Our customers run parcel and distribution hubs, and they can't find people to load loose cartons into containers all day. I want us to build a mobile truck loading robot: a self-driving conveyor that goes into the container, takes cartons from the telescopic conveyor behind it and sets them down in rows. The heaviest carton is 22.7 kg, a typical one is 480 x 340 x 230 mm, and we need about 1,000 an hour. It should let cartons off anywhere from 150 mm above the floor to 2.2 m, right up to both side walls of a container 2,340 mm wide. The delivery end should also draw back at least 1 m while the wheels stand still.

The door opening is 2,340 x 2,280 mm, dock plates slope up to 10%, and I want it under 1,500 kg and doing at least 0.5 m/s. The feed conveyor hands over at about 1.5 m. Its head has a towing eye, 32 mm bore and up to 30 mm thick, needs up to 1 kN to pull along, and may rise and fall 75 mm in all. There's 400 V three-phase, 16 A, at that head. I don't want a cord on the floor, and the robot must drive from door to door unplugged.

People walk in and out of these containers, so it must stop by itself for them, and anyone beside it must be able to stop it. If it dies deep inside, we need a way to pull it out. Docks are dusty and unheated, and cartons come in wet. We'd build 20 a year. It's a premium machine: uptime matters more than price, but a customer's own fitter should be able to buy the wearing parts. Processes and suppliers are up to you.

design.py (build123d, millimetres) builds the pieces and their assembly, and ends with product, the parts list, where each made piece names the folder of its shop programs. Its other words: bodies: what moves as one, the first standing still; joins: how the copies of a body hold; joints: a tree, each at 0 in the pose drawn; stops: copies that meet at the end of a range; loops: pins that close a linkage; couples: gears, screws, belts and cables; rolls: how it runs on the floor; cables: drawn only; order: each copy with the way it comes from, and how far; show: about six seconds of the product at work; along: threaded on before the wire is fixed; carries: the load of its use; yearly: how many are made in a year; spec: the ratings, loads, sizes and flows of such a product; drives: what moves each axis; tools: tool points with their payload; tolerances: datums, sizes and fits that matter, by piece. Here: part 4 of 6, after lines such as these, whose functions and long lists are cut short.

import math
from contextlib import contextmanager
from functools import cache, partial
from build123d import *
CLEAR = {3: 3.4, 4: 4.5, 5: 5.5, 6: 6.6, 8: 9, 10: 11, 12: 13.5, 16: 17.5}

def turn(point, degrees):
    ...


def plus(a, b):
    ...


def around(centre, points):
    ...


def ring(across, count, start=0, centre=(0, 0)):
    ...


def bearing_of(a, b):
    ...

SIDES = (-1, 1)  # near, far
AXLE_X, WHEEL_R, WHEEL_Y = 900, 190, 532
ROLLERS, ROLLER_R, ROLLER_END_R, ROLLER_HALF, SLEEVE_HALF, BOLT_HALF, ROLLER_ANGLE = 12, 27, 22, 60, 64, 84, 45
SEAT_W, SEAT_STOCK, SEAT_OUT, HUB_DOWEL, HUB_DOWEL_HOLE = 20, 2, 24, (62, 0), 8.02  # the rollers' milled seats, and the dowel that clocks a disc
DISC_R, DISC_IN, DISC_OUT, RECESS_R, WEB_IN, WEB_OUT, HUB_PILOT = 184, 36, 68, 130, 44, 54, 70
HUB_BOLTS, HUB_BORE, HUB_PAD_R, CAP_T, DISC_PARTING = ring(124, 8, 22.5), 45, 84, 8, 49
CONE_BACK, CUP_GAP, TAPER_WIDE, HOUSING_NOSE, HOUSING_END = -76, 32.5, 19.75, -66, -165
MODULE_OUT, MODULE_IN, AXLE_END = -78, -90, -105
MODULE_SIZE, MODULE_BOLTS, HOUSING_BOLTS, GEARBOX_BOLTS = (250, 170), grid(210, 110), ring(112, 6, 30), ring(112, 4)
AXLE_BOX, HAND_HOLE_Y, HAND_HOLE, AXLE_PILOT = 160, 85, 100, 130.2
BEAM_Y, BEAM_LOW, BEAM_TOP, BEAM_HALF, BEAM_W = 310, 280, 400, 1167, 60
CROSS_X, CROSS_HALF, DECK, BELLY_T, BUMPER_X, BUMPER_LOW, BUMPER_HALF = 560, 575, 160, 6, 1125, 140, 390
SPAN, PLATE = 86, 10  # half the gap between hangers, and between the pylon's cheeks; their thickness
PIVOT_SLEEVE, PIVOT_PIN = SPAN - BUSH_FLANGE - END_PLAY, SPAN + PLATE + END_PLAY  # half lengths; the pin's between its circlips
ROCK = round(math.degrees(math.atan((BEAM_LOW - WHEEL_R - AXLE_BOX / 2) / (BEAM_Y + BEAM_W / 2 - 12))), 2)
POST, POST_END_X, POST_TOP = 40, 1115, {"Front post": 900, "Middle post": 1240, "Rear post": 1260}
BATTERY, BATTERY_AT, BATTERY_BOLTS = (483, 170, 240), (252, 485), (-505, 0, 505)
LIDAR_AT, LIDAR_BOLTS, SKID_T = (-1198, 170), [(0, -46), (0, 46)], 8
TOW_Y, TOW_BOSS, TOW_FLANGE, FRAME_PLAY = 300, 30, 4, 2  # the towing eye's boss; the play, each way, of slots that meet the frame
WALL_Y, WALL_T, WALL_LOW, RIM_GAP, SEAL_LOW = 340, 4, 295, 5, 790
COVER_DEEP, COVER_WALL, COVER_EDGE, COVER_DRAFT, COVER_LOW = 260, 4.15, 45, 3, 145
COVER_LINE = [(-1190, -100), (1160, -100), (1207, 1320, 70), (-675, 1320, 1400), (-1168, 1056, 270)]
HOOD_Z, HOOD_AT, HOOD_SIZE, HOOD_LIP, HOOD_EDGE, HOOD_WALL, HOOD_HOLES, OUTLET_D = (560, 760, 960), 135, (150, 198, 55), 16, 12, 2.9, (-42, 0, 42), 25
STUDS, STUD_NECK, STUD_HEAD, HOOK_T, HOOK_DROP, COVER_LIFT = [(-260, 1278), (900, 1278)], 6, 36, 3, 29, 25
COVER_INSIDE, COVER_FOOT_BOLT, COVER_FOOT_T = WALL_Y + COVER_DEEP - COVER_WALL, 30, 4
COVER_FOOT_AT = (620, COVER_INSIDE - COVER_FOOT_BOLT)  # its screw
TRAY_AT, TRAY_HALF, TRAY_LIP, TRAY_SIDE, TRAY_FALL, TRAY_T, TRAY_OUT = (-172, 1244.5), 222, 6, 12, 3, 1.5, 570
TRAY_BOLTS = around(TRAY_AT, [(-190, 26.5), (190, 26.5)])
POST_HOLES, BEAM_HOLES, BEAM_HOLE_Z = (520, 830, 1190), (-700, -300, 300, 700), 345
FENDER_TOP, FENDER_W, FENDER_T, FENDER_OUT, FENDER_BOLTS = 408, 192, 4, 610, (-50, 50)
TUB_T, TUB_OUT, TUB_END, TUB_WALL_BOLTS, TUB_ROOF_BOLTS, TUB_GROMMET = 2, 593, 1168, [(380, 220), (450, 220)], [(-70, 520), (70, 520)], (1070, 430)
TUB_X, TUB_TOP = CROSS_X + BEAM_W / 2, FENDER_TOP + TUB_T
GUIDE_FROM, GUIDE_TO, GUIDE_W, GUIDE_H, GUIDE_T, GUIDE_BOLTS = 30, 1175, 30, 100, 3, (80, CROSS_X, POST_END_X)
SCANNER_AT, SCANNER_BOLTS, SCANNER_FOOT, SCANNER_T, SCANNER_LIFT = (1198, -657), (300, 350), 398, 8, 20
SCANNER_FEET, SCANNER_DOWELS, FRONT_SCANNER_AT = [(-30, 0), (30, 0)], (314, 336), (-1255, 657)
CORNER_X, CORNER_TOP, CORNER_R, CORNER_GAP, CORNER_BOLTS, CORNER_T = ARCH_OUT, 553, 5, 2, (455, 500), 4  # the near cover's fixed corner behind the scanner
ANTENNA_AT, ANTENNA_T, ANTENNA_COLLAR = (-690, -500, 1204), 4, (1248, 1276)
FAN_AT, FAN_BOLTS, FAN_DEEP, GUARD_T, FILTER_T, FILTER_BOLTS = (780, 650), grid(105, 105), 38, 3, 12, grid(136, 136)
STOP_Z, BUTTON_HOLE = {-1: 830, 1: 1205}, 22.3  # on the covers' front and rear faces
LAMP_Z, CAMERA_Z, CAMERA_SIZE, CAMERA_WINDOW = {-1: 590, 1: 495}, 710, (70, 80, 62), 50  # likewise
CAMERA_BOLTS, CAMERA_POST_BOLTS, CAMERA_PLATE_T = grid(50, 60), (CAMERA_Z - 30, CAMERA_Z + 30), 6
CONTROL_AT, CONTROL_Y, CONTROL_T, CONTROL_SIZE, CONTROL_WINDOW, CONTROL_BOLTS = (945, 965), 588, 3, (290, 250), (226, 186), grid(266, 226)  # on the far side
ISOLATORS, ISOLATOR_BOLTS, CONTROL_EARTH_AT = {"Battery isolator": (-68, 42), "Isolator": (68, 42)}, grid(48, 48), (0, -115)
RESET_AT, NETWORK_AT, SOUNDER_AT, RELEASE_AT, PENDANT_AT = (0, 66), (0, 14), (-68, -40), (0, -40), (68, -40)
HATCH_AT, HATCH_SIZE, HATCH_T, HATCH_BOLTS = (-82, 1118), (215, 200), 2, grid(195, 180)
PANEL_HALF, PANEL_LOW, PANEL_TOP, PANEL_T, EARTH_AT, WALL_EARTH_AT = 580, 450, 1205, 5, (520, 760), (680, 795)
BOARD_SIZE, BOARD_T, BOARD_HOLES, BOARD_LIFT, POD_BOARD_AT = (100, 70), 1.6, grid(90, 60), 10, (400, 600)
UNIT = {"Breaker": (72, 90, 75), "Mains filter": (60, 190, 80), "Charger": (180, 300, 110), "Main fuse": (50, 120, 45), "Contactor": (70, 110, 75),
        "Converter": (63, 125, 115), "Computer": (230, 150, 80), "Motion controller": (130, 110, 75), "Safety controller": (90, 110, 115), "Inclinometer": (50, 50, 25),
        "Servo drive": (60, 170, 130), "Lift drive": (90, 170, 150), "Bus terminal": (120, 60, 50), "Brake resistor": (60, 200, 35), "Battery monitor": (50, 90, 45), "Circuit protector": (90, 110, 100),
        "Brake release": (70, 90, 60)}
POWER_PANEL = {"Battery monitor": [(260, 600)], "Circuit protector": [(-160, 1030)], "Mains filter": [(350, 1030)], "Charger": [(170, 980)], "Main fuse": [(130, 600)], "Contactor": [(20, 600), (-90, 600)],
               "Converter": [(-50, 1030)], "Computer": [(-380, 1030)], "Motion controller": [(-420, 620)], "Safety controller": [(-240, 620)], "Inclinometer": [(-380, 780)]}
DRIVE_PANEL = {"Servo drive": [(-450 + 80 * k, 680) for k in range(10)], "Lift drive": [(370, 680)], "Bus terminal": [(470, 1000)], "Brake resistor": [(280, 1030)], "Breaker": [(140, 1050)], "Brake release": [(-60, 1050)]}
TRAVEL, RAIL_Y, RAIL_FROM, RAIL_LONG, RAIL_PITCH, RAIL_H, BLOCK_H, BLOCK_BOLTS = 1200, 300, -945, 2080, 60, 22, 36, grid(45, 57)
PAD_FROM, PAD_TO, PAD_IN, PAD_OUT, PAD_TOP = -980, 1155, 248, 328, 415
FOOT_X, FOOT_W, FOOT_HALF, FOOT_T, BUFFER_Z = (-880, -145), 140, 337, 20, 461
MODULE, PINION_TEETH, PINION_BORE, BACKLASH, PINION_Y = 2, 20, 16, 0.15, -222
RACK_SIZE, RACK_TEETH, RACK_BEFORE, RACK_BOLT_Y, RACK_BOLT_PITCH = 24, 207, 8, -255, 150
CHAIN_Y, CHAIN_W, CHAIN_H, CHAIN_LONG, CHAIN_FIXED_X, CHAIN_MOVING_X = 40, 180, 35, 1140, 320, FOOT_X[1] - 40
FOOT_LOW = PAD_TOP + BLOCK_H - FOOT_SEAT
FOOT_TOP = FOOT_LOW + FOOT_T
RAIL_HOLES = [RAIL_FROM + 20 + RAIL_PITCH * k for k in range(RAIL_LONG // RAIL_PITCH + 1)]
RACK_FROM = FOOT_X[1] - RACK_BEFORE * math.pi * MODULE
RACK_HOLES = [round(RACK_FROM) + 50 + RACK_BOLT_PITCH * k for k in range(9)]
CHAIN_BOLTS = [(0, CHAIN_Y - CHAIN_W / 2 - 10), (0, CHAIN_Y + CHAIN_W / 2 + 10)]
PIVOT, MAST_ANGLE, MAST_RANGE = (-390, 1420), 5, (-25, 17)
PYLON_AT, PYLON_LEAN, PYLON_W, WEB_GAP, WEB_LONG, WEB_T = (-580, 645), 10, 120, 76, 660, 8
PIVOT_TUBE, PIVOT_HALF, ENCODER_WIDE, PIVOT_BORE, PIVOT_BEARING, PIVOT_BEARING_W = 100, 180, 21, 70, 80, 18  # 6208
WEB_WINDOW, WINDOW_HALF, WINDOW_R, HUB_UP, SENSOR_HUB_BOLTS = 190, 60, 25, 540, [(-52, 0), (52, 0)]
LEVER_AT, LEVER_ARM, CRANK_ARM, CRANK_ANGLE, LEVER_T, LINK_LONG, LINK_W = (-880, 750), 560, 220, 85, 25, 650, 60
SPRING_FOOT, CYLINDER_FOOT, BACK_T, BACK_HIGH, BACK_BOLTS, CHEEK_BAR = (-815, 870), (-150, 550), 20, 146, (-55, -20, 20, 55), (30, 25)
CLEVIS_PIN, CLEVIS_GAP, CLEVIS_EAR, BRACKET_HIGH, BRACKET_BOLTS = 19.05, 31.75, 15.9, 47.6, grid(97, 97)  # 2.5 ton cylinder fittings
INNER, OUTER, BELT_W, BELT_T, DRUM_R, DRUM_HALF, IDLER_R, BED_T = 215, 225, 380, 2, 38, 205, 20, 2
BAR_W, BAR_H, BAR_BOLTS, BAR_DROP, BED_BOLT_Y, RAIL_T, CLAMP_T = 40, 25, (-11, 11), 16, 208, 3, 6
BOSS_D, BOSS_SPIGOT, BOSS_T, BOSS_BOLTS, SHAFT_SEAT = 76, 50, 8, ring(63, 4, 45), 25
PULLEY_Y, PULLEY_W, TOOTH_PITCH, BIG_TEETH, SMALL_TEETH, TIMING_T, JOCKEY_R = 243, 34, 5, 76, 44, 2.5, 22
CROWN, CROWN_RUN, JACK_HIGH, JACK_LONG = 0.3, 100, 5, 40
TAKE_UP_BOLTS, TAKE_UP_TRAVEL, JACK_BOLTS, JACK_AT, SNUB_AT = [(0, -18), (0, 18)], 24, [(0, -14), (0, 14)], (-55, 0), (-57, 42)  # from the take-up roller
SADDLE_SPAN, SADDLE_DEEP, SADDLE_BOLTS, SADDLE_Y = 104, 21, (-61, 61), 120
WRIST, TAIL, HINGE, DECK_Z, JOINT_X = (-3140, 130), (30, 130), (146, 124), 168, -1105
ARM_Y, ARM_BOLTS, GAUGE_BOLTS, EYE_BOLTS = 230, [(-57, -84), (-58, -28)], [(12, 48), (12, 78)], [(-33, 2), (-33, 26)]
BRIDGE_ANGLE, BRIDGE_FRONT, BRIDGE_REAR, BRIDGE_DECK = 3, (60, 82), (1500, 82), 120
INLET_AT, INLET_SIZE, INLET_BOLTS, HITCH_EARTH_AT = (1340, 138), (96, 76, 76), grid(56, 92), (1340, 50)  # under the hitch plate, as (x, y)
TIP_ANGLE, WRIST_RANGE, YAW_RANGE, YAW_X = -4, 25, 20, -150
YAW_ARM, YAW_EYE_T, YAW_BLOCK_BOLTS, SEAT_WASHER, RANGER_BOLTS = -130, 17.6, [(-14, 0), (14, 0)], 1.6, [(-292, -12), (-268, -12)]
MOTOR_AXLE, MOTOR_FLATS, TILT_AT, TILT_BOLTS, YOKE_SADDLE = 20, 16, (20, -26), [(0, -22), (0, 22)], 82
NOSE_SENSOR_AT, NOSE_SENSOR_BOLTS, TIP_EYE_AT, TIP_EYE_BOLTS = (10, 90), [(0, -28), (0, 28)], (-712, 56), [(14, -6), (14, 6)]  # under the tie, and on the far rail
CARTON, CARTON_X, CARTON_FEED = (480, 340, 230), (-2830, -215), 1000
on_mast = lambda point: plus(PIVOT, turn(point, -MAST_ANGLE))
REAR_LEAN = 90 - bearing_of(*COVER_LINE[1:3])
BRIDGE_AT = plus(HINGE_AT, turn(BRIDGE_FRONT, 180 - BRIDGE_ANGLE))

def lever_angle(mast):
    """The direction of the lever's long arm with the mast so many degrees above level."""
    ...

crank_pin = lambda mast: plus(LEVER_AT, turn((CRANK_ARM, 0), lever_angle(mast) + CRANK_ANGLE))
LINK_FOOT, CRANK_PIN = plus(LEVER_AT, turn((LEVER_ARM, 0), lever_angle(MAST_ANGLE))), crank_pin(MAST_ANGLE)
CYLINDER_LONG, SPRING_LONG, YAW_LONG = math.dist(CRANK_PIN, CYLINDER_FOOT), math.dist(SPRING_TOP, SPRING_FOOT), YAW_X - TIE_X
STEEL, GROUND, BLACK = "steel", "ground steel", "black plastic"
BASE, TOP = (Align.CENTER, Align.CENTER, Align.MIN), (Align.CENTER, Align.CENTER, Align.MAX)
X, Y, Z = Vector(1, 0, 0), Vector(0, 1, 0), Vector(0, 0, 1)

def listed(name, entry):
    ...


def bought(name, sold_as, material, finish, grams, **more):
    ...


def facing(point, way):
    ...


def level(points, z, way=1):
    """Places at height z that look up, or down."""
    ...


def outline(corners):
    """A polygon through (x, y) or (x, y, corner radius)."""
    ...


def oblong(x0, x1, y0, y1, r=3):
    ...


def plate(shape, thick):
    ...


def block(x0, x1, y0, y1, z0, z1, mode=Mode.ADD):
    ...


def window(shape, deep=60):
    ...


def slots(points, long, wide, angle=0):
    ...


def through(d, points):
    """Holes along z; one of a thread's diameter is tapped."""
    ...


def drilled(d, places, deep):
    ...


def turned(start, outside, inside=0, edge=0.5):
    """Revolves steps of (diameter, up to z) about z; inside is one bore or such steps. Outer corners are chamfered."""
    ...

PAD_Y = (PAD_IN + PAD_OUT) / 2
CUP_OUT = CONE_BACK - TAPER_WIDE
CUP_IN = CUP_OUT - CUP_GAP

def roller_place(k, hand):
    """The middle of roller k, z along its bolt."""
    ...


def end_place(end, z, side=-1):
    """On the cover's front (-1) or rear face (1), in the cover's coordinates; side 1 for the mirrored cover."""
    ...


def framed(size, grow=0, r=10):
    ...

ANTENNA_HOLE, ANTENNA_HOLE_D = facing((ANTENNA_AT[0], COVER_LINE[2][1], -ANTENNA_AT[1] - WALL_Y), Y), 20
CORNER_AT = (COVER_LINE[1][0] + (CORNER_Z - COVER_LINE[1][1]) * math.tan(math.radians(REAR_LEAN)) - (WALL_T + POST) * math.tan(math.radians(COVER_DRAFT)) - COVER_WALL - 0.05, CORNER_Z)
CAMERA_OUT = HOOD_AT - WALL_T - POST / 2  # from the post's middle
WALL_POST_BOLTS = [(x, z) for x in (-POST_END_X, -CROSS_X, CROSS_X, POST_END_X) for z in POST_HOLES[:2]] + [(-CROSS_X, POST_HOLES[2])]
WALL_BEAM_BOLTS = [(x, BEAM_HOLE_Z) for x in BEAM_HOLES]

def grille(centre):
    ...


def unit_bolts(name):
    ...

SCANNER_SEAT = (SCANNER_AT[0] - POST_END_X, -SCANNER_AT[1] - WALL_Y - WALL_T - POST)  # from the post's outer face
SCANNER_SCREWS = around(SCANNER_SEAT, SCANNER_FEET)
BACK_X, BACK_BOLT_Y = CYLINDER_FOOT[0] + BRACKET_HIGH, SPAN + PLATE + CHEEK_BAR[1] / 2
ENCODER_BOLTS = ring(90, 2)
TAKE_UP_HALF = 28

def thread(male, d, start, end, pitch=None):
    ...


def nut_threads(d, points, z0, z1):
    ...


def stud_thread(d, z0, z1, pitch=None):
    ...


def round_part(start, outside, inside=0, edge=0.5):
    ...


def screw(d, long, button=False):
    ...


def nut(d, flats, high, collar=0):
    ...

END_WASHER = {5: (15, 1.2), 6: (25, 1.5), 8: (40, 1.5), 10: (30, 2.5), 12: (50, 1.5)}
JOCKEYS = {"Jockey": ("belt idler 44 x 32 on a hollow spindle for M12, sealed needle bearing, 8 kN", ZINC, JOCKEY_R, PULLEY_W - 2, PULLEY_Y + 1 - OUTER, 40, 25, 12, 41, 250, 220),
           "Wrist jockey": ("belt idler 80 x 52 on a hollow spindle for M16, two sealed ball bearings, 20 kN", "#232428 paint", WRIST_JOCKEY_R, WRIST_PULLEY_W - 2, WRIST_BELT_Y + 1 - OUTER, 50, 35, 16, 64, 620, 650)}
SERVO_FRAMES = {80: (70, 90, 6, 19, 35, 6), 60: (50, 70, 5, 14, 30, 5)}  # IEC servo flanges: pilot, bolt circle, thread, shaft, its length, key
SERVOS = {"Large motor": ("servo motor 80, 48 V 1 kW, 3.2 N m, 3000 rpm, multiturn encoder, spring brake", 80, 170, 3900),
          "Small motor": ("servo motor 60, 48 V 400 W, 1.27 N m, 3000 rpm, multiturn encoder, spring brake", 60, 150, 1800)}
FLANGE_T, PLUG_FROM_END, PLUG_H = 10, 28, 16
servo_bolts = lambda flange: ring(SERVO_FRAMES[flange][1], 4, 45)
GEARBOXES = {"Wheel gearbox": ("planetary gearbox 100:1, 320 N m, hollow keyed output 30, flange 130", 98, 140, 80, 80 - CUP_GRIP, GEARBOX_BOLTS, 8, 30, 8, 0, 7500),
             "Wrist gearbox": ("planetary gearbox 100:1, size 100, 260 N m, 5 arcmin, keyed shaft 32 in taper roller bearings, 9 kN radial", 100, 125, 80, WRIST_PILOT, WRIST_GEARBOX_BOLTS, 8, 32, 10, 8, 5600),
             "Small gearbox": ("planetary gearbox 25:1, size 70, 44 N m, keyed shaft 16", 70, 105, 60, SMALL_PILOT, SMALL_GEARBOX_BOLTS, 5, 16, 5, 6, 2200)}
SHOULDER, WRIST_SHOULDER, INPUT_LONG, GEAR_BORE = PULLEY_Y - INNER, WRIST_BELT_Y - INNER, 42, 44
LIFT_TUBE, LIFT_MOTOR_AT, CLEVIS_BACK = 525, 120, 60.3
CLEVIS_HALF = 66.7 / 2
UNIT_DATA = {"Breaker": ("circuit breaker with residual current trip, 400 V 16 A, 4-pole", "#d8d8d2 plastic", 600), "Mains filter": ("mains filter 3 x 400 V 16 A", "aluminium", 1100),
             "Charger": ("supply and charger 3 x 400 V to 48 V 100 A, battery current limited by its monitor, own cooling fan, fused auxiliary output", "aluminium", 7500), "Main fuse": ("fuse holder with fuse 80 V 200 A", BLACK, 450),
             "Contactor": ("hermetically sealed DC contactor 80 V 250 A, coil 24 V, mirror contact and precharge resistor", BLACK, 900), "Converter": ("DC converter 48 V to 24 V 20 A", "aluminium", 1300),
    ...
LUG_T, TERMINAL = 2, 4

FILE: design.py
def panel_unit(name):
    wide, high, deep = UNIT[name]
    with BuildPart() as case:
        plate(oblong(-wide / 2, wide / 2, -high / 2, high / 2), deep)
        plate(oblong(-12, 12, -high / 2 - 18, high / 2 + 18), LUG_T)
        block(6 - wide / 2, wide / 2 - 6, -high / 2 - TERMINAL, high / 2 + TERMINAL, deep - 16, deep - 3)  # plugs, above and below
        drilled(CLEAR[5], level(unit_bolts(name), LUG_T), LUG_T)
    return case.part


for label, (sold_as, finish, grams) in UNIT_DATA.items():
    bought(label, sold_as, "aluminium" if "plastic" not in finish else "PC", finish, grams)(partial(panel_unit, label))

BATTERY_POLES = [(-190, 55), (190, 55)]


@bought("Battery", "AGM traction battery 12 V 150 Ah, 483 x 170 x 240, with insulating pole caps", "lead and ABS", "#3a3c40 plastic", 45000)
def make_battery():
    with BuildPart() as battery:
        plate(oblong(-BATTERY[0] / 2, BATTERY[0] / 2, -BATTERY[1] / 2, BATTERY[1] / 2, 8), BATTERY[2])
        with Locations(*level(BATTERY_POLES, BATTERY[2])):
            Cylinder(10, 8, align=BASE)
    return battery.part


FAN = "cabinet fan 120 mm, 24 V 7 W, 185 m3/h"


@bought("Fan frame", FAN, "PBT", BLACK, 180)
def make_fan_frame():
    with BuildPart() as frame:
        plate(oblong(-60, 60, -60, 60, 5), FAN_DEEP)
        through(116, [(0, 0)])
        block(-59, 59, -3, 3, 0, 4)
        turned(0, [(48, 4), (8, 30)])
        through(4.3, FAN_BOLTS)
    return frame.part


@bought("Fan rotor", FAN, "PBT", BLACK, 124)
def make_fan_rotor():
    with BuildPart() as rotor:
        turned(4.5, [(48, 36)], [(8.06, 31), (0, 36)])
        with Locations(*[Rot(0, 0, 72 * k) * Pos(38, 0, 20) * Rot(40, 0, 0) for k in range(5)]):
            Box(34, 36, 1.5)
    return rotor.part


@bought("Fan guard", "finger guard for a 120 mm fan", "PA6", BLACK, 25)
def make_fan_guard():
    with BuildPart() as guard:
        plate(oblong(-60, 60, -60, 60, 5), GUARD_T)
        grille((0, 0))
        through(CLEAR[4], FAN_BOLTS)
    return guard.part


@bought("Fan filter", "louvred inlet filter 150 x 150 with a G3 mat, IP54", "ABS", BLACK, 90)
def make_fan_filter():
    """The mat in its recess isn't drawn."""
    with BuildPart() as louvre:
        plate(oblong(-75, 75, -75, 75, 5), FILTER_T)
        block(-60, 60, -60, 60, 0, FILTER_T - 4, Mode.SUBTRACT)
        window(slots([(0, y) for y in range(-48, 49, 12)], 116, 7))
        through(CLEAR[4], FILTER_BOLTS)
    return louvre.part


PANEL_THREAD, LAMP_DEEP = {"threads": stud_thread(22, 0, -14, 1.5)}, 38
bought("Stop button", "emergency stop button head 22 mm, 40 mm mushroom, twist release", "PA6", "#c0281e plastic", 35, **PANEL_THREAD)(lambda: round_part(-14, [(22, 0), (29.5, 11), (20, 24), (40, 39)], edge=1.5))
bought("Reset button", "push button head 22 mm, momentary, flush", "PA6", "#1747a3 plastic", 15, **PANEL_THREAD)(lambda: round_part(-14, [(22, 0), (29.5, 11)], edge=1.5))
bought("Network socket", "panel socket RJ45, 22 mm, IP67", "PA6", BLACK, 25, **PANEL_THREAD)(lambda: round_part(-14, [(22, 0), (29.5, 8)], [(0, -8), (15, 8)]))
bought("Warning lamp", "signal lamp 22 mm, LED, 24 V AC/DC, amber, screw terminals", "PC", "#e8921a plastic", 20, **PANEL_THREAD)(lambda: round_part(-LAMP_DEEP, [(20, -14), (22, 0), (29.5, 13)], edge=0.9))
bought("Sounder", "panel buzzer 22 mm, 24 V, 90 dB, screw terminals", "PA6", BLACK, 25, **PANEL_THREAD)(lambda: round_part(-LAMP_DEEP, [(20, -14), (22, 0), (29.5, 11)], [(0, 8), (6, 11)], 0.9))
bought("Release key", "key switch head 22 mm, two positions, key withdrawn only when off", "PA6", "chrome", 45, **PANEL_THREAD)(lambda: round_part(-14, [(22, 0), (29.5, 8), (18, 18)], edge=1.5))
bought("Pendant socket", "panel socket 22 mm, 12 pins, IP67, with a bridging cap", "PA6", BLACK, 35, **PANEL_THREAD)(lambda: round_part(-14, [(22, 0), (29.5, 8), (24, 20)]))
bought("Panel nut", "panel nut M22 x 1.5", "PA6", BLACK, 3, threads=[thread(False, 22, (0, 0, 0), (0, 0, 6), 1.5)])(lambda: nut(22, 27, 6))


def contact_block():
    with BuildPart() as contacts:
        Cylinder(14.5, 14, align=BASE)
        block(-15, 15, -20, 20, 14, 43)
        drilled(22, level([(0, 0)], 0, -1), 12)
    return contacts.part


for label, poles in (("Stop contacts", "2 NC"), ("Reset contacts", "1 NO"), ("Release contacts", "1 NO and 1 NC")):
    bought(label, f"contact block {poles} for a 22 mm button, with its ring nut", "PA6", "#3a3c40 plastic", 40, threads=[thread(False, 22, (0, 0, 0), (0, 0, 10), 1.5)])(contact_block)


@bought("Mains inlet", "surface-mounting appliance inlet IEC 60309, 3P+N+E, 400 V 16 A, IP44, with cable gland", "PA6", "#8d9094 plastic", 330)
def make_mains_inlet():
    """Its mouth looks along +x, with 55 free all round for the connector's lid."""
    long, wide, high = INLET_SIZE
    with BuildPart() as inlet:
        plate(oblong(-long / 2, long / 2, -wide / 2, wide / 2, 8), high)
        plate(oblong(-36, 36, -wide / 2 - 15, wide / 2 + 15, 5), 4)
        add(facing((long / 2, 0, high / 2), X) * round_part(0, [(62, 44)], [(0, 6), (56, 44)]))
        add(facing((-long / 2, 0, high / 2), -X) * round_part(0, [(24, 20)]))
        with Locations(*[facing((long / 2 + 6, y, high / 2 + z), X) for y, z in ring(26, 5)]):
            Cylinder(2.5, 30, align=BASE)
        through(CLEAR[5], INLET_BOLTS)
    return inlet.part


def switch_body():
    with BuildPart() as body:
        plate(oblong(-29, 29, -29, 29), 50)
        drilled(4, level(ISOLATOR_BOLTS, 0, -1), 10)
        drilled(8, level([(0, 0)], 0, -1), 20)
    return body.part


for label, rating in (("Isolator", "400 V 32 A, 3-pole"), ("Battery isolator", "48 V DC 250 A, 1-pole")):
    bought(label, f"switch body of a rotary isolator, {rating}", "PA6", "#3a3c40 plastic", 190, threads=nut_threads(4, ISOLATOR_BOLTS, 0, 10))(switch_body)


@bought("Isolator handle", "lockable isolator handle, plate 64 x 64", "PA6", "#c0281e plastic", 60)
def make_isolator_handle():
    with BuildPart() as handle:
        plate(oblong(-32, 32, -32, 32), 4)
        turned(-20, [(7.9, 4), (44, 16)])
        block(-6, 6, -27, 27, 16, 32)
        through(CLEAR[4], ISOLATOR_BOLTS)
    return handle.part


SCANNER = "safety laser scanner 24 V, 275 degrees, 5.5 m field, eight field sets, two OSSD outputs"


@bought("Scanner", SCANNER, "aluminium", "#e3d80e paint", 900, threads=nut_threads(5, SCANNER_FEET, 0, 9))
def make_scanner():
    with BuildPart() as case:
        turned(0, [(102, 18), (20, 88)], edge=2)
        plate(Plane.XY.offset(88) * outline([(-50, -50, 30), (50, -50, 30), (50, 50, 12), (-50, 50, 12)]), 62)
        fillet(case.edges().group_by(Axis.Z)[-1], 8)
        drilled(5, level(SCANNER_FEET, 0, -1), 9)
    return case.part


@bought("Scanner window", SCANNER, "PC", "#77757d plastic", 300)
def make_scanner_window():
    with BuildPart() as glass:
        revolve(Plane.XZ * outline([(10, 18), (38, 18), (48, 88), (10, 88)]), Axis.Z)
    return glass.part


@bought("Safety camera", "3D time-of-flight safety camera 24 V 13 W, 68 x 42 degrees, 4 m protective field, eight field sets, two OSSD outputs", "aluminium", "#e3d80e paint", 520, threads=nut_threads(5, CAMERA_BOLTS, 0, 9))
def make_safety_camera():
    """Its wide angle stands upright."""
    with BuildPart() as case:
        plate(framed(CAMERA_SIZE, r=6), CAMERA_SIZE[2])
        drilled(44, level([(0, 0)], CAMERA_SIZE[2]), 1)
        drilled(5, level(CAMERA_BOLTS, 0, -1), 9)
    return case.part


bought("Camera gasket", "self-adhesive foam ring 52 x 68 x 10", "foam EPDM", "black rubber", 2)(lambda: round_part(0, [(68, 10)], CAMERA_WINDOW + 2, 0))


@bought("Lidar", "navigation lidar 24 V 8 W, 16 layers, 50 m, Ethernet", "aluminium", "#3a3c40 paint", 830)
def make_lidar():
    with BuildPart() as lidar:
        plate(slots([(0, 0)], 108, 24, 90), 5)
        turned(0, [(74, 35), (68, 70), (74, 80)], edge=1.5)
        through(CLEAR[5], LIDAR_BOLTS)
    return lidar.part


bought("Antenna", "WLAN rod antenna 2.4 and 5 GHz, stud M8 with a coaxial socket", "ASA", "#d9d7d4 plastic", 120, threads=stud_thread(8, 0, -18))(lambda: round_part(-18, [(8, 0), (14, 178), (44, 192)], edge=1))
bought("Antenna collar", "rubber sleeve 14 x 20 x 28", "rubber EPDM", "black rubber", 5)(lambda: round_part(ANTENNA_COLLAR[0], [(ANTENNA_HOLE_D + 0.6, ANTENNA_COLLAR[1])], 14, 1))

# Sensors, screwed on through their bodies: sold as, finish, grams, (x0, x1, y0, y1), thick, holes, thread
SENSORS = {"Photo eye": ("through-beam photo eye 24 V with angled head", "#12867f plastic", 40, (-48, -18, -10, 50), 22, EYE_BOLTS, 4),
           "Carton gauge": ("laser profile sensor 24 V, 600 mm field, RS-485", "white plastic", 240, (-6, 30, 38, 123), 22, GAUGE_BOLTS, 4),
           "Range sensor": ("laser range sensor 24 V, 2 m, 0-10 V", "#e3d80e plastic", 35, (-298, -262, -24, 0), 15, RANGER_BOLTS, 3),
           "Tip inclinometer": ("dynamic inclinometer 24 V, 0.1 degree, 0-10 V", BLACK, 70, (-20, 20, -30, 30), 16, TILT_BOLTS, 4),
           "Nose sensor": ("3D time-of-flight sensor 24 V 4 W, 60 x 45 degrees, 3 m, RS-485", BLACK, 160, (-25, 25, -35, 35), 22, NOSE_SENSOR_BOLTS, 4),
           "Tip eye": ("diffuse photo eye 24 V with background suppression, 400 mm, PNP", BLACK, 20, (-10, 20, -11, 11), 12, TIP_EYE_BOLTS, 3),
           "Sensor hub": ("distributor 24 V 4 A, five M8 ports and a trunk plug", BLACK, 120, (-60, 60, -18, 18), 20, SENSOR_HUB_BOLTS, 4)}


def sensor(box, thick, holes, size):
    with BuildPart() as case:
        plate(oblong(*box), thick)
        through(CLEAR[size], holes)
    return case.part


for label, (sold_as, finish, grams, *sizes) in SENSORS.items():
    bought(label, sold_as, "PC", finish, grams)(partial(sensor, *sizes))

ENCODER = "absolute hollow-shaft encoder 40 mm, 17 bit, 24 V, RS-485"
bought("Encoder hub", ENCODER, STEEL, STEEL, 110)(lambda: round_part(0, [(50, ENCODER_WIDE)], 40))


@bought("Encoder case", ENCODER, "aluminium", "#3a3c40 paint", 260)
def make_encoder_case():
    with BuildPart() as case:
        turned(0, [(PIVOT_TUBE, 6), (80, ENCODER_WIDE - 2)], [(60, 1), (50.1, ENCODER_WIDE - 2)])
        through(CLEAR[4], ENCODER_BOLTS)
    return case.part


@listed("Carton", {"bought": "carton 480 x 340 x 230", "material": "card", "finish": "#b39a5e paint", "grams": 5000, "prop": True})
def make_carton():
    with BuildPart() as carton:
        Box(*CARTON, align=BASE)
    return carton.part

# ---------------------------------------------------------------- where everything goes, in the order of assembly
# Screws without a lock nut go in with threadlocker.
AT, BODIES, JOINS, JOINTS, COUPLES, LOOPS, DRIVES = {}, {"base": []}, [], [], [], [], []
STEPS, FRAMES = [[]], [Location()]
HERE, FLIP, SIDE_NAME = Location(), Rot(180, 0, 0), {-1: "near", 1: "far"}


def numbers(vector, digits=3):
    return [round(v, digits) + 0 for v in vector]


def point(*xyz):
    return numbers((FRAMES[-1] * Pos(*xyz)).position)


def heading(way, place=HERE):
    turned_to = FRAMES[-1] * place
    return numbers((turned_to * Pos(way)).position - turned_to.position, 6)


def posed(origin, x, z):
    return Location(Plane(origin=origin, x_dir=x, z_dir=z))


def outward(points, y, side):
    """Places at (x, z) points, y from the middle plane on that side, that look away from it."""
    return [posed((x, side * y, z), -side * X, side * Y) for x, z in points]


def inward(points, y, side):
    return outward(points, -y, -side)


def upright(side, inner, thick, at=(0, 0)):
    """For a plate drawn in the side view, with its inner face so far from the middle plane."""
    return Pos(at[0], inner + thick if side > 0 else -inner, at[1]) * Rot(90, 0, 0)


def pitched(at, degrees):
    return Pos(at[0], 0, at[1]) * Rot(0, degrees, 0)


def aimed(start, end):
    """z runs from one (x, z) point to the other."""
    return pitched(start, 90 - bearing_of(start, end))


@contextmanager
def on(frame):
    FRAMES.append(FRAMES[-1] * frame)
    yield
    FRAMES.pop()


@contextmanager
def group(name, way, travel=60):
    STEPS.append([])
    yield
    steps = STEPS.pop()
    STEPS[-1] += [{"group": name, "steps": steps}, {"put": ["@" + name], **way_in(way, travel, HERE)}]


def way_in(way, travel, place):
    if isinstance(way, str):
        return {"in_place": way}
    if isinstance(way, list):
        return {"path": [heading(move) for move in way]}
    return {"from": heading(way) if isinstance(way, Vector) else heading(Z * way, place), "travel": travel}


def copy_of(name, body, place):
    AT.setdefault(name, []).append(FRAMES[-1] * place)
    BODIES.setdefault(body, []).append(f"{name}-{len(AT[name])}")
    return BODIES[body][-1]


def put(name, body, places=HERE, way=1, travel=60):
    """way is a vector, 1 or -1 for the side of each place's own z, a list of moves, or a word for what is laid in place."""
    names, steps = [], {}
    for place in places if isinstance(places, list) else [places]:
        names.append(copy_of(name, body, place))
        how = way_in(way, travel, place)
        steps.setdefault(str(how), {"put": [], **how})["put"].append(names[-1])
    STEPS[-1] += steps.values()
    return names if isinstance(places, list) else names[0]


def unit(parts, place=HERE, way=1, travel=60):
    """The parts of one bought unit: (name, body) or (name, body, place within the unit)."""
    names = [copy_of(name, body, place * (within[0] if within else HERE)) for name, body, *within in parts]
    STEPS[-1].append({"put": names, **way_in(way, travel, place)})
    return names


def screws(d, long, body, places, button=False):
    return put(screw(d, long, button), body, places, 1, long + 3)


def join(how, first, *others):
    JOINS.extend([first, other, how] for other in others)


def joint(name, on_body, moves, place=HERE, kind="hinge", **more):
    JOINTS.append({"name": name, "type": kind, "on": on_body, "moves": moves, "at": point(*place.position), "axis": heading(Z, place), **more})


def about_y(at):
    return outward([at], 0, 1)[0]


def pin_loop(first, second, at):
    LOOPS.append({"between": [first, second], "at": point(at[0], 0, at[1]), "axis": heading(Y)})


def bearing(code, place, shaft, housing, way=1):
    return unit([(f"{code} inner ring", shaft), (f"{code} outer ring", housing)], place, way, 40)


def end_screw(size, long, body, place, button=False):
    put(f"End washer M{size}", body, place, 1, 20)
    screws(size, long, body, place * Pos(0, 0, END_WASHER[size][1]), button)


def pinned(pin, clip, half, body):
    """A pin along z, with a circlip at each end."""
    put(pin, body, HERE, 1, 2 * half + 12)
    put(clip, body, [end * Pos(0, 0, half + 0.05) for end in (HERE, FLIP)], 1, 20)


def dowelled(size, holder, body, places):
    join("press", holder, *put(f"Dowel {size}", body, places, 1, 32))


def saddle(body, place):
    put("Cable saddle", body, place, 1, 25)
    screws(4, 10, body, [place * Pos(0, y, 3) for y in SADDLE_BOLTS], True)


def bushed(name, holder, half, body):
    join("press", holder, *put(name, body, [Pos(0, 0, half), FLIP * Pos(0, 0, half)], 1, 30))


def plugged(tube_, name, top, low=None):
    kind, number = tube_.rsplit("-", 1)
    place, ends = AT[kind][int(number) - 1], [Pos(0, 0, top)] + ([] if low is None else [Pos(0, 0, low) * FLIP])
    join("press", tube_, *put(name, "base", [place * end for end in ends], 1, 15))

def geared(gearbox, motor, fixed, output, joint_name, ratio, face):
    """A gearbox and its motor on the frame's z axis, screwed to a plate whose far side is face; returns the motor's parts."""
    _, _, long, flange, _, holes, size, _, _, end, _ = GEARBOXES[gearbox]
    rotor = f"{output} rotor"
    _, sun, carrier = unit([(f"{gearbox} case", fixed), (f"{gearbox} input", rotor), (f"{gearbox} output", output)], HERE, -1, 70 if end else 90)
    screws(size, (face + 15) // 5 * 5 if end else 25, fixed, level(holes, face, 1 if end else -1))
    parts = unit([(f"{motor} case", fixed), (f"{motor} rotor", rotor)], Pos(0, 0, -long), -1, 40)
    screws(SERVO_FRAMES[flange][2], 20, fixed, level(servo_bolts(flange), -long - FLANGE_T, -1))
    joint(rotor, fixed, rotor, Pos(0, 0, -long - 10))
    COUPLES.append({"follows": rotor, "drive": joint_name, "ratio": ratio, "between": [sun, carrier], "unit": True})
    PLUGS[output] = point(0, flange / 2 + PLUG_H, PLUG_FROM_END - long - SERVOS[motor][2])
    return parts


def drive(name, by, rated, peak, speed, brake=True):
    DRIVES.append({"joint": name, "by": by, "rated": rated, "peak": peak, "speed": speed, "brake": brake})


PLUGS, TYRES = {}, []
PYLON, MAST, BRIDGE, TIP = pitched(PYLON_AT, PYLON_LEAN), pitched(PIVOT, MAST_ANGLE), pitched(BRIDGE_AT, BRIDGE_ANGLE), pitched(on_mast(WRIST), TIP_ANGLE)
BEAM_Z, BUMPER_Z = (BEAM_LOW + BEAM_TOP) / 2, (BUMPER_LOW + BEAM_LOW) / 2
TOW_PLACE = facing((BUMPER_X + BEAM_W / 2, TOW_Y, BUMPER_Z), X)
POST_Y = WALL_Y + WALL_T + POST / 2
PANEL_Y = WALL_Y + WALL_T + POST
wheel_frame = lambda x, side: outward([(x, WHEEL_R)], WHEEL_Y, side)[0]


def axle_weldment(x, body):
    box = put("Axle box", body, outward([(x, WHEEL_R)], 0, -1)[0], -Z, 200)
    join("weld", box, *put("Axle end plate", body, [wheel_frame(x, s) * Pos(0, 0, AXLE_END) for s in SIDES]))
    return box


def build_frame():
    belly = put("Belly plate", "base", Pos(0, 0, DECK - BELLY_T))
    members = put("Cross member", "base", [posed((s * CROSS_X, 0, (DECK + BEAM_LOW) / 2), s * X, -s * Y) for s in SIDES], Z)
    beams = put("Side beam", "base", [posed((0, s * BEAM_Y, BEAM_Z), s * Y, s * X) for s in SIDES], Z)
    bumpers = [put(name, "base", posed((s * BUMPER_X, 0, BUMPER_Z), X, Y), -Z) for name, s in zip(("Bumper", "Rear bumper"), SIDES)]
    join("weld", bumpers[1], put("Towing boss", "base", TOW_PLACE, 1, 80))
    hangers = put("Hanger", "base", [posed((x + dx, 0, WHEEL_R), Y, X) for x, gap in ((-AXLE_X, AXLE_BOX / 2), (AXLE_X, SPAN)) for dx in (-gap - PLATE, gap)], -Z, 150)
    join("weld", belly, *members, *put("Battery cradle", "base", level([(0, s * BATTERY_AT[1]) for s in SIDES], DECK)))
    join("weld", bumpers[0], put("Skid plate", "base", Pos(0, 0, BUMPER_LOW - SKID_T), -1))
    join("weld", axle_weldment(-AXLE_X, "base"), *hangers[:2])
    posts = []
    for side, beam in zip(SIDES, beams):
        join("weld", beam, *members, *bumpers, *hangers, put("Rack pad" if side < 0 else "Rail pad", "base", Pos(0, side * PAD_Y, BEAM_TOP)))
        join("weld", beam, *put("End stop", "base", [posed((x, side * RAIL_Y, BEAM_TOP), Y, X) for x in (PAD_FROM - BEAM_HALF + PAD_TO, PAD_TO)], Z))
        for name, x, under in (("Front post", -POST_END_X, bumpers[0]), ("Middle post", -CROSS_X, members[0]), ("Middle post", CROSS_X, members[1]), ("Rear post", POST_END_X, bumpers[1])):
            posts.append(put(name, "base", Pos(x, side * POST_Y, BEAM_LOW)))
            join("weld", under, posts[-1])
    for post_ in posts:
        plugged(post_, "Post plug", POST_TOP[post_.split("-")[0]] - BEAM_LOW)
    for beam, bumper in zip(beams, bumpers):
        plugged(beam, "Beam plug", BEAM_HALF, -BEAM_HALF)
        plugged(bumper, "Bumper plug", BUMPER_HALF, -BUMPER_HALF)
    pivot = posed((AXLE_X, 0, WHEEL_R), Y, -X)
    with group("rear axle", -Z, 200):
        box = axle_weldment(AXLE_X, "rear axle")
        with on(pivot):
            sleeve_ = put("Pivot sleeve", "rear axle", HERE, 1, 180)
            bushed("Bush 35", sleeve_, PIVOT_SLEEVE, "rear axle")
        join("weld", box, sleeve_)
    with on(pivot):
        pinned("Pivot pin", "Circlip 35", PIVOT_PIN, "base")
    joint("axle rock", "base", "rear axle", pivot, range=[-ROCK, ROCK], holds_by="load")  # nothing locks it: the floor sets it through the wheels
    for x, body in ((-AXLE_X, "base"), (AXLE_X, "rear axle")):
        put("Hand hole trim", body, level([(x, s * HAND_HOLE_Y) for s in SIDES], WHEEL_R + AXLE_BOX / 2), 1, 15)


def build_wheel(name, fixed, hand):
    with group(f"{name} module", Z, 420):
        housing = put("Wheel housing", fixed)
        cup, _ = unit([("Taper cup", fixed), ("Taper cone", name)], Pos(0, 0, CUP_OUT), 1, 40)
        join("press", housing, cup, put("Shaft seal", fixed, Pos(0, 0, HOUSING_NOSE - 9), 1, 20))
        put("Wheel shaft", name, HERE, 1, 190)
        join("press", housing, unit([("Taper cup", fixed), ("Taper cone", name)], Pos(0, 0, CUP_IN) * FLIP, 1, 125)[0])
        put("Bearing nut", name, Pos(0, 0, CUP_IN - TAPER_WIDE) * FLIP, 1, 105)
        put("Module plate", fixed, Pos(0, 0, MODULE_IN), 1, 160)
        screws(8, 25, fixed, level(HOUSING_BOLTS, MODULE_OUT))
        put("Drive key", name, HERE, X, 20)
        put("Hub key", name, HERE, X, 20)
        with on(Pos(0, 0, HOUSING_END)):
            motor = geared("Wheel gearbox", "Large motor", fixed, name, name, 100 * heading(Z)[1], -12)
    screws(12, 25, fixed, level(MODULE_BOLTS, MODULE_OUT))
    with group(name, Z, 130):
        disc = "Right disc" if hand > 0 else "Left disc"
        dowelled(8, put("Wheel hub", name), name, [end * Pos(*HUB_DOWEL, WEB_OUT - 28) for end in (HERE, FLIP)])
        put(disc, name, [HERE, FLIP], 1, 30)
        put("Hub cap", name, HERE, 1, 20)
        screws(8, 35, name, level(HUB_BOLTS, WEB_OUT + CAP_T))
        screws(8, 25, name, level(HUB_BOLTS, -WEB_OUT, -1))
        tyre = []
        for k in range(ROLLERS):
            place, roller = roller_place(k, hand), f"{name} roller {k + 1}"
            tyre.append(unit([("Wheel roller", roller), ("Roller sleeve", name)], place, Vector(turn((1, 0), 360 * k / ROLLERS)), 70)[0])
            screws(10, 180, name, place * Pos(0, 0, BOLT_HALF))
            put("Lock nut M10", name, place * FLIP * Pos(0, 0, BOLT_HALF), 1, 20)
            joint(roller, name, roller, place)
    screws(12, 40, name, Pos(0, 0, WEB_OUT + CAP_T + 6))
    JOINTS.insert(len(JOINTS) - ROLLERS, {"name": name, "type": "hinge", "on": fixed, "moves": name, "at": point(0, 0, CUP_OUT), "axis": [0, 1, 0]})
    TYRES.append([name, *tyre])
    drive(name, motor, 260, 500, 180)


def build_tub(end, side):
    right, roof = end != side, [(end * AXLE_X + x, side * y) for x, y in TUB_ROOF_BOLTS]
    put("Right tub" if right else "Left tub", "base", outward([(end * TUB_X, TUB_TOP)], WALL_Y + WALL_T, side), 1, 280)
    screws(6, 10, "base", [facing((end * (TUB_X + TUB_T), side * y, z), end * X) for y, z in TUB_WALL_BOLTS], True)
    screws(5, 8, "base", level(roof, TUB_TOP), True)
    if right:
        put("Grommet", "base", Pos(end * TUB_GROMMET[0], side * TUB_GROMMET[1], TUB_TOP), 1, 10)


def on_pillars(name, points, side):
    put(name, "base", outward(points, WALL_Y + WALL_T, side))
    screws(6, 16, "base", inward(points, WALL_Y, side), True)


CONTROLS = outward([CONTROL_AT], CONTROL_Y, 1)[0]
on_controls = lambda at: Pos(*at, CONTROL_T)
behind_controls = lambda at: Pos(*at, 0) * FLIP


def build_controls():
    """Isolators, reset, brake release and the sockets are worked from outside, clear of the channel."""
    on_pillars("Panel pillar", around(CONTROL_AT, CONTROL_BOLTS), 1)
    with on(CONTROLS):
        with group("control panel", Z, 80):
            join("glue", put("Control panel", "base"), put("Panel gasket", "base", on_controls((0, 0))))
            for name, at in ISOLATORS.items():
                put(name, "base", behind_controls(at))
                put("Isolator handle", "base", on_controls(at))
                screws(4, 16, "base", level(around(at, ISOLATOR_BOLTS), CONTROL_T + 4), True)
            for front, back, at in (("Reset button", "Reset contacts", RESET_AT), ("Release key", "Release contacts", RELEASE_AT),
                                    ("Network socket", "Panel nut", NETWORK_AT), ("Pendant socket", "Panel nut", PENDANT_AT), ("Sounder", "Panel nut", SOUNDER_AT)):
                put(front, "base", on_controls(at))
                put(back, "base", behind_controls(at))
            put("Earth stud", "base", behind_controls(CONTROL_EARTH_AT), 1, 10)
        screws(6, 16, "base", level(CONTROL_BOLTS, CONTROL_T), True)


def build_camera(side):
    with on(posed((POST / 2 - POST_END_X + CAMERA_PLATE_T, side * POST_Y, CAMERA_Z), side * Y, -X)):
        with group(f"{SIDE_NAME[side]} camera", X, 260):
            put("Camera plate", "base")
            camera = put("Safety camera", "base", Pos(CAMERA_OUT, 0, CAMERA_PLATE_T))
            join("glue", camera, put("Camera gasket", "base", Pos(CAMERA_OUT, 0, CAMERA_PLATE_T + CAMERA_SIZE[2])))
            screws(5, 12, "base", level(around((CAMERA_OUT, 0), CAMERA_BOLTS), 0, -1), True)
        screws(5, 12, "base", level([(0, z - CAMERA_Z) for z in CAMERA_POST_BOLTS], 0, -1), True)


def build_pod(side):
    wall_out = WALL_Y + WALL_T
    put("Near wall" if side < 0 else "Far wall", "base", upright(side, WALL_Y, WALL_T), Z, 1000)
    screws(5, 10, "base", inward(WALL_POST_BOLTS, WALL_Y, side), True)
    put("Rim seal", "base", upright(side, WALL_Y, WALL_T), "opened")  # pushed onto the edge by hand
    put("Cover stud", "base", outward(STUDS, wall_out, side), 1, 20)
    screws(6, 12, "base", inward(STUDS, WALL_Y, side), True)
    guide_bolts = [(x, POST_HOLES[2]) for x in GUIDE_BOLTS]
    plugged(put("Conveyor guide", "base", posed((0, side * (WALL_Y - GUIDE_W / 2), POST_HOLES[2]), side * Z, X), -side * Y), "Guide plug", GUIDE_TO, GUIDE_FROM)
    screws(5, 12, "base", inward(guide_bolts[1:], WALL_Y - GUIDE_T, side), True)
    screws(5, 16, "base", inward(guide_bolts[:1], WALL_Y - GUIDE_T, side), True)
    put("Lock nut M5", "base", outward(guide_bolts[:1], wall_out, side), 1, 15)
    screws(6, 12, "base", outward(WALL_BEAM_BOLTS, wall_out, side))
    for x in (-AXLE_X, AXLE_X):
        put("Fender", "base", outward([(x, FENDER_TOP)], wall_out, side), Z)
        screws(6, 16, "base", outward([(x + dx, BEAM_HOLE_Z) for dx in FENDER_BOLTS], wall_out + FENDER_T, side))
    for end in SIDES:
        build_tub(end, side)
    put("Battery", "base", [Pos(s * BATTERY_AT[0], side * BATTERY_AT[1], DECK) * Rot(0, 0, 90 - 90 * side) for s in SIDES], [Z * 10, side * Y * 200])
    ties, top = [(x, side * BATTERY_AT[1]) for x in BATTERY_BOLTS], DECK + BATTERY[2]
    put("Battery clamp", "base", Pos(0, side * BATTERY_AT[1], top))
    put("Tie rod", "base", level(ties, top + 21), 1, 280)
    put("Lock nut M8", "base", level(ties, top + 8) + level(ties, DECK - BELLY_T, -1), 1, 20)
    put("Power panel" if side < 0 else "Drive panel", "base", upright(side, PANEL_Y, PANEL_T), side * Y)
    screws(5, 10, "base", outward([(s * CROSS_X, z) for s in SIDES for z in POST_HOLES], PANEL_Y + PANEL_T, side), True)
    for name, places in (POWER_PANEL if side < 0 else DRIVE_PANEL).items():
        put(name, "base", outward(places, PANEL_Y + PANEL_T, side))
        screws(5, 8, "base", outward([plus(at, p) for at in places for p in unit_bolts(name)], PANEL_Y + PANEL_T + LUG_T, side), True)
    fan, place = f"{SIDE_NAME[side]} fan", outward([FAN_AT], wall_out, side)[0]
    unit([("Fan frame", "base"), ("Fan rotor", fan)], place)
    put("Fan guard", "base", place * Pos(0, 0, FAN_DEEP), 1, 20)
    screws(4, 45, "base", outward(around(FAN_AT, FAN_BOLTS), wall_out + FAN_DEEP + GUARD_T, side))
    joint(fan, "base", fan, place * Pos(0, 0, 15))  # turned by the fan's own motor
    put("Fan filter", "base", inward([FAN_AT], WALL_Y, side), 1, 20)
    screws(4, 16, "base", inward(around(FAN_AT, FILTER_BOLTS), WALL_Y - FILTER_T, side), True)
    on_pillars("Tray pillar", TRAY_BOLTS, side)
    put("Drip tray", "base", outward([TRAY_AT], WALL_Y - TRAY_LIP, side)[0] * Rot(0, 0, 180) * Rot(TRAY_FALL, 0, 0), side * Y, 260)
    screws(6, 12, "base", outward(TRAY_BOLTS, TRAY_OUT + TRAY_T, side), True)
    put("Hatch", "base", inward([HATCH_AT], WALL_Y, side), 1, 20)
    screws(4, 6, "base", inward(around(HATCH_AT, HATCH_BOLTS), WALL_Y - HATCH_T, side), True)
    on_post = facing((CROSS_X + POST / 2, side * POST_Y, EARTH_AT[1]), X)
    put("Earth stud", "base", [*outward([EARTH_AT], PANEL_Y + PANEL_T, side), *outward([WALL_EARTH_AT], wall_out, side), on_post], 1, 10)
    build_camera(side)
    if side > 0:
        build_controls()
        return
    with on(outward([POD_BOARD_AT], PANEL_Y + PANEL_T, side)[0]):
        build_board("base")


def build_board(body):
    put("Standoff", body, level(BOARD_HOLES, 0), 1, 12)
    put("IO board", body, Pos(0, 0, BOARD_LIFT), 1, 20)
    screws(3, 6, body, level(BOARD_HOLES, BOARD_LIFT + BOARD_T))


cover_place = lambda side: Pos(0, side * WALL_Y, 0) * Rot(90, 0, 0)
stop_place = lambda end, side: cover_place(side) * end_place(end, STOP_Z[end], side)
lamp_place = lambda end, side: cover_place(side) * end_place(end, LAMP_Z[end], side)


def warning_lamp(end, side):
    put("Warning lamp", "base", lamp_place(end, side))
    put("Panel nut", "base", lamp_place(end, side) * Pos(0, 0, -COVER_WALL) * FLIP)


def build_corner():
    place = outward([CORNER_AT], PANEL_Y, -1)[0] * Rot(0, 0, -REAR_LEAN)
    with group("corner", -Y, 100):
        join("glue", put("Corner panel", "base", cover_place(-1)), put("Corner bracket", "base", place, -X))
        warning_lamp(1, -1)
    screws(5, 10, "base", outward([(POST_END_X, z) for z in CORNER_BOLTS], PANEL_Y + CORNER_T, -1), True)


def build_antenna(shell):
    x, y, z = ANTENNA_AT
    join("glue", shell, put("Antenna bracket", "base", inward([(x, z)], COVER_INSIDE, -1)[0], Y))
    join("press", shell, put("Antenna collar", "base", Pos(x, y, 0), 1, 40))
    put("Antenna", "base", Pos(*ANTENNA_AT), 1, 130)
    put("Lock nut M8", "base", level([(x, y)], z - ANTENNA_T, -1), 1, 20)


def build_cover(side):
    x, y = COVER_FOOT_AT
    roof = COVER_LINE[2][1] - COVER_WALL - (WALL_T + 2) * math.tan(math.radians(COVER_DRAFT))
    with group(f"{SIDE_NAME[side]} cover", [Z * COVER_LIFT, side * Y * 300]):
        shell = put("Near cover" if side < 0 else "Far cover", "base", cover_place(side))
        join("glue", shell, *put("Cover hook", "base", [place * Rot(COVER_DRAFT, 0, 0) for place in outward([(at, roof) for at, _ in STUDS], WALL_Y + WALL_T + 2, side)], -Z))
        join("glue", shell, *put("Cover foot", "base", [posed((end * x, side * COVER_INSIDE, TUB_TOP), -side * X, -side * Y) for end in SIDES], -side * Y))
        join("glue", shell, *put("Hood", "base", [cover_place(side) * end_place(1, z, side) for z in HOOD_Z]))
        put("Stop button", "base", [stop_place(end, side) for end in SIDES])
        put("Stop contacts", "base", [stop_place(end, side) * Pos(0, 0, -COVER_WALL) * FLIP for end in SIDES])
        warning_lamp(-1, side)
        if side > 0:
            warning_lamp(1, side)
        else:
            build_antenna(shell)
    for place in level([(end * x, side * y) for end in SIDES], FENDER_TOP, -1):
        end_screw(6, 12, "base", place)


def build_scanners():
    parts = [("Scanner", "base"), ("Scanner window", "base")]
    with on(outward([(POST_END_X, SCANNER_FOOT)], PANEL_Y, -1)[0]):
        with group("scanner bracket", Z, 250):
            dowelled(6, put("Scanner bracket", "base"), "base", level([(0, z - SCANNER_FOOT) for z in SCANNER_DOWELS], SCANNER_T - 12))
        screws(5, 14, "base", level([(0, z - SCANNER_FOOT) for z in SCANNER_BOLTS], SCANNER_T))
        seat = posed((SCANNER_SEAT[0], 0, SCANNER_SEAT[1]), X, Y)
        put("Scanner block", "base", seat)
        unit(parts, seat * Pos(0, 0, SCANNER_LIFT))
        screws(5, 35, "base", [facing((x, -SCANNER_T, z), -Y) for x, z in SCANNER_SCREWS])
    unit(parts, Pos(*FRONT_SCANNER_AT, BUMPER_LOW) * Rot(0, 0, 180))
    screws(5, 16, "base", level(around(FRONT_SCANNER_AT, SCANNER_FEET), BUMPER_LOW - SKID_T, -1), True)


def build_carriage():
    """The near rail lies against its rib and the far one is tightened as the carriage runs along it; the rack is set to the pinion in its clearance holes."""
    for side in SIDES:
        _, *runners = unit([("Rail", "base"), *(("Rail block", "carriage", Pos(x, 0, 0)) for x in FOOT_X)], Pos(0, side * RAIL_Y, PAD_TOP))
        for hidden in (False, True):
            screws(6, 25, "base", level([(x, side * RAIL_Y) for x in RAIL_HOLES if hidden == any(abs(x - at) < 50 for at in FOOT_X)], PAD_TOP + RAIL_H - 9))
        STEPS[-1][-1]["aside"] = {runner: [120, 0, 0] for runner in runners}
        put("Buffer", "base", [facing((x, side * RAIL_Y, BUFFER_Z), way * X) for x, way in ((PAD_FROM, 1), (PAD_TO, -1))], 1, 25)
    rack = put("Rack", "base", Pos(RACK_FROM, PINION_Y - MODULE * PINION_TEETH / 2, PAD_TOP))
    screws(6, 35, "base", level([(x, RACK_BOLT_Y) for x in RACK_HOLES], PAD_TOP + RACK_SIZE))
    unit([("Chain bracket", "base", Pos(CHAIN_FIXED_X, 0, DECK)), ("Energy chain", "base", Rot(90, 0, 0)), ("Chain bracket", "carriage", Pos(CHAIN_MOVING_X, 0, FOOT_LOW) * FLIP)], Pos(0, CHAIN_Y, 0), 1, 300)
    screws(6, 12, "base", level(around((CHAIN_FIXED_X, 0), CHAIN_BOLTS), DECK + 5))
    with group("carriage", Z, 200):
        feet = [put(name, "carriage", Pos(x, 0, FOOT_LOW)) for name, x in zip(("Front foot", "Rear foot"), FOOT_X)]
        cheeks = put("Pylon cheek", "carriage", [upright(s, SPAN, PLATE) for s in SIDES], Z)
        webs = put("Pylon web", "carriage", [PYLON * posed((x, 0, 0), Y, X) for x in (-WEB_GAP / 2 - WEB_T, WEB_GAP / 2)], Plane(PYLON).z_dir, 850)
        tube_ = put("Pivot tube", "carriage", about_y(PIVOT), 1, 300)
        put("Distance tube", "mast", about_y(PIVOT), 1, 360)
        for side, cheek in zip(SIDES, cheeks):
            gussets = put("Gusset", "carriage", [posed((x - side * PLATE / 2, side * (SPAN + PLATE), FOOT_TOP), side * Y, side * X) for x in (FOOT_X[0], FOOT_X[1] - 55)], Z)
            bar = put("Cheek bar", "carriage", posed((BACK_X, side * BACK_BOLT_Y, CYLINDER_FOOT[1]), Y, X))
            join("weld", cheek, *feet, *webs, tube_, *gussets, bar)
            for foot_, gusset in zip(feet, gussets):
                join("weld", foot_, gusset)
            join("press", tube_, bearing("6208", outward([PIVOT], PIVOT_HALF - PIVOT_BEARING_W, side)[0], "mast", "carriage")[1])
        put("Edge strip", "carriage", PYLON * posed((WEB_GAP / 2, 0, WEB_WINDOW), Y, X), "opened")  # pushed onto the edge by hand
        with on(PYLON * posed((WEB_GAP / 2 + WEB_T, 0, HUB_UP), Y, X)):
            put("Sensor hub", "carriage")
            screws(4, 25, "carriage", level(SENSOR_HUB_BOLTS, SENSORS["Sensor hub"][4]))
        unit([("Encoder case", "carriage"), ("Encoder hub", "mast")], outward([PIVOT], PIVOT_HALF, 1)[0])
        screws(4, 14, "carriage", outward(around(PIVOT, ENCODER_BOLTS), PIVOT_HALF + 6, 1))
        with on(posed((FOOT_X[1], PINION_Y, FOOT_TOP), Y, -Z)):
            motor = geared("Small gearbox", "Small motor", "carriage", "pinion", "pinion", 25, FOOT_T)
            with on(Pos(0, 0, SHOULDER)):
                pinion = put("Pinion", "pinion")
                end_screw(6, 16, "pinion", Pos(0, 0, PULLEY_W), True)
                joint("pinion", "carriage", "pinion", Pos(0, 0, -SHOULDER))
    screws(8, 30, "carriage", level([plus(p, (x, s * RAIL_Y)) for x in FOOT_X for s in SIDES for p in BLOCK_BOLTS], FOOT_TOP))
    joint("retraction", "base", "carriage", facing((FOOT_X[0], RAIL_Y, FOOT_LOW), X), "slide", range=[0, TRAVEL])
    COUPLES.append({"follows": "pinion", "drive": "retraction", "ratio": round(360 / (math.pi * MODULE * PINION_TEETH), 4), "between": [pinion, rack]})
    drive("retraction", motor, 1450, 4300, 250)
    screws(6, 16, "carriage", level(around((CHAIN_MOVING_X, 0), CHAIN_BOLTS), FOOT_LOW - 5, -1))


def build_lift():
    with group("lift cylinder", X, 900):
        with on(pitched(CYLINDER_FOOT, -90)):
            put("Cylinder plate", "carriage", Pos(0, 0, -BRACKET_HIGH - BACK_T) * Rot(0, 0, 90))
            put("Clevis bracket", "carriage")
            screws(12, 35, "carriage", level(BRACKET_BOLTS, CLEVIS_EAR - BRACKET_HIGH))
        with on(aimed(CYLINDER_FOOT, CRANK_PIN)):
            cylinder = unit([("Lift cylinder", "lift cylinder"), ("Lift rod", "lift rod", Pos(0, 0, CYLINDER_LONG))], HERE, 1, 100)
            joint("lift foot", "carriage", "lift cylinder", about_y((0, 0)))
            joint("lift stroke", "lift cylinder", "lift rod", Pos(0, 0, LIFT_TUBE), "slide", range=[round(math.dist(crank_pin(a), CYLINDER_FOOT) - CYLINDER_LONG, 1) for a in MAST_RANGE])
        with on(about_y(CYLINDER_FOOT)):
            pinned("Clevis pin", "Clevis ring", CLEVIS_HALF, "carriage")
    screws(10, 40, "carriage", [facing((BACK_X + BACK_T, s * BACK_BOLT_Y, CYLINDER_FOOT[1] + z), X) for s in SIDES for z in BACK_BOLTS])
    with group("lever", Vector(-1, 0, 1).normalized(), 200), on(pitched(LEVER_AT, -lever_angle(MAST_ANGLE)) * Rot(90, 0, 0)):
        lever = put("Lever", "lever", Pos(0, 0, -LEVER_T / 2))
        sleeve_ = put("Pivot sleeve", "lever", HERE, 1, 120)
        join("weld", lever, sleeve_)
        bushed("Bush 35", sleeve_, PIVOT_SLEEVE, "lever")
        for name, at in (("Bush 20", (LEVER_ARM, 0)), ("Crank bush", turn((CRANK_ARM, 0), CRANK_ANGLE))):
            with on(Pos(*at, 0)):
                bushed(name, lever, LEVER_T / 2, "lever")
    with on(about_y(LEVER_AT)):
        pinned("Pivot pin", "Circlip 35", PIVOT_PIN, "carriage")
        joint("lever", "carriage", "lever")
    with on(about_y(CRANK_PIN)):
        pinned("Clevis pin", "Clevis ring", CLEVIS_HALF, "lift rod")
    pin_loop("lift rod", "lever", CRANK_PIN)
    drive("mast pitch", cylinder, 7000, 10000, 12)


def build_roller(name, fixed, shaft, centre):
    """A belt roller on its shaft, built on the bench: an idler on two bearings, or a drum that turns with the shaft."""
    driven = shaft == "Drum shaft"
    with group(name, -Y, 60), on(outward([centre], 0, -1)[0]):
        tube_ = put("Roller tube", name)
        axle_ = put(shaft, name if driven else fixed, HERE, 1, 520)
        for end in (HERE, FLIP):
            cap = put("Drum end" if driven else "Idler end", name, end * Pos(0, 0, DRUM_HALF), 1, 100)
            join("press", cap, tube_, axle_ if driven else bearing("6005", end * Pos(0, 0, DRUM_HALF - 12), fixed, name)[1])
            if not driven:
                put("Idler spacer", fixed, end * Pos(0, 0, DRUM_HALF))
        joint(name, fixed, name)
    return tube_


def axle_roller(kind, name, fixed, centre):
    place = outward([centre], 0, -1)[0]
    joint(name, fixed, name, place)
    return unit([(f"{kind} axle", fixed), (f"{kind} shell", name)], place)


def drum_housing(drum, fixed, centre, side):
    with group(f"{drum} {SIDE_NAME[side]} housing", side * Y, 80):
        housing = put("Drum housing", fixed, outward([centre], OUTER, side)[0])
        join("press", housing, bearing("6004", outward([centre], INNER, side)[0], drum, fixed, -1)[1])
    screws(6, 16, fixed, outward(around(centre, BOSS_BOLTS), OUTER + BOSS_T, side))


def take_up(fixed, centre, side):
    put("Take-up plate", fixed, outward([centre], OUTER, side))
    screws(6, 16, fixed, outward(around(centre, TAKE_UP_BOLTS), OUTER + CLAMP_T, side))
    screws(8, 30, fixed, outward([centre], OUTER + CLAMP_T, side))
    screws(8, 25, fixed, outward([plus(centre, SNUB_AT)], OUTER, side))
    jack = plus(centre, JACK_AT)
    with group(f"{fixed} {SIDE_NAME[side]} jack", side * Y, 30):
        put("Jack block", fixed, outward([jack], OUTER, side))
        put("Jack screw", fixed, facing((centre[0] - TAKE_UP_HALF - JACK_LONG, side * (OUTER + JACK_HIGH), centre[1]), -X), 1, JACK_LONG + 3)
    screws(6, 20, fixed, outward(around(jack, JACK_BOLTS), OUTER + 2 * JACK_HIGH, side), True)


def return_rollers(fixed, centre):
    return {name: axle_roller("Return roller", name, fixed, at)[1] for name, at in ((f"{fixed} take-up", centre), (f"{fixed} snub", plus(centre, SNUB_AT)))}


def idler_wheel(kind, name, fixed, long):
    *_, wide, out, _, _, size, seat, _, _ = JOCKEYS[kind]
    _, wheel = unit([(f"{kind} spindle", fixed), (f"{kind} wheel", name)], HERE, 1, 20)
    screws(size, long, fixed, Pos(0, 0, seat))
    joint(name, fixed, name, Pos(0, 0, out + wide / 2))
    return wheel


def jockey(name, fixed, centre):
    """Pushed along its slot until the toothed belt is tight, then clamped."""
    with on(outward([centre], OUTER, -1)[0]):
        put("T-nut", fixed, Pos(0, 0, -PLATE) * FLIP, 1, 12)
        return idler_wheel("Jockey", name, fixed, 60)
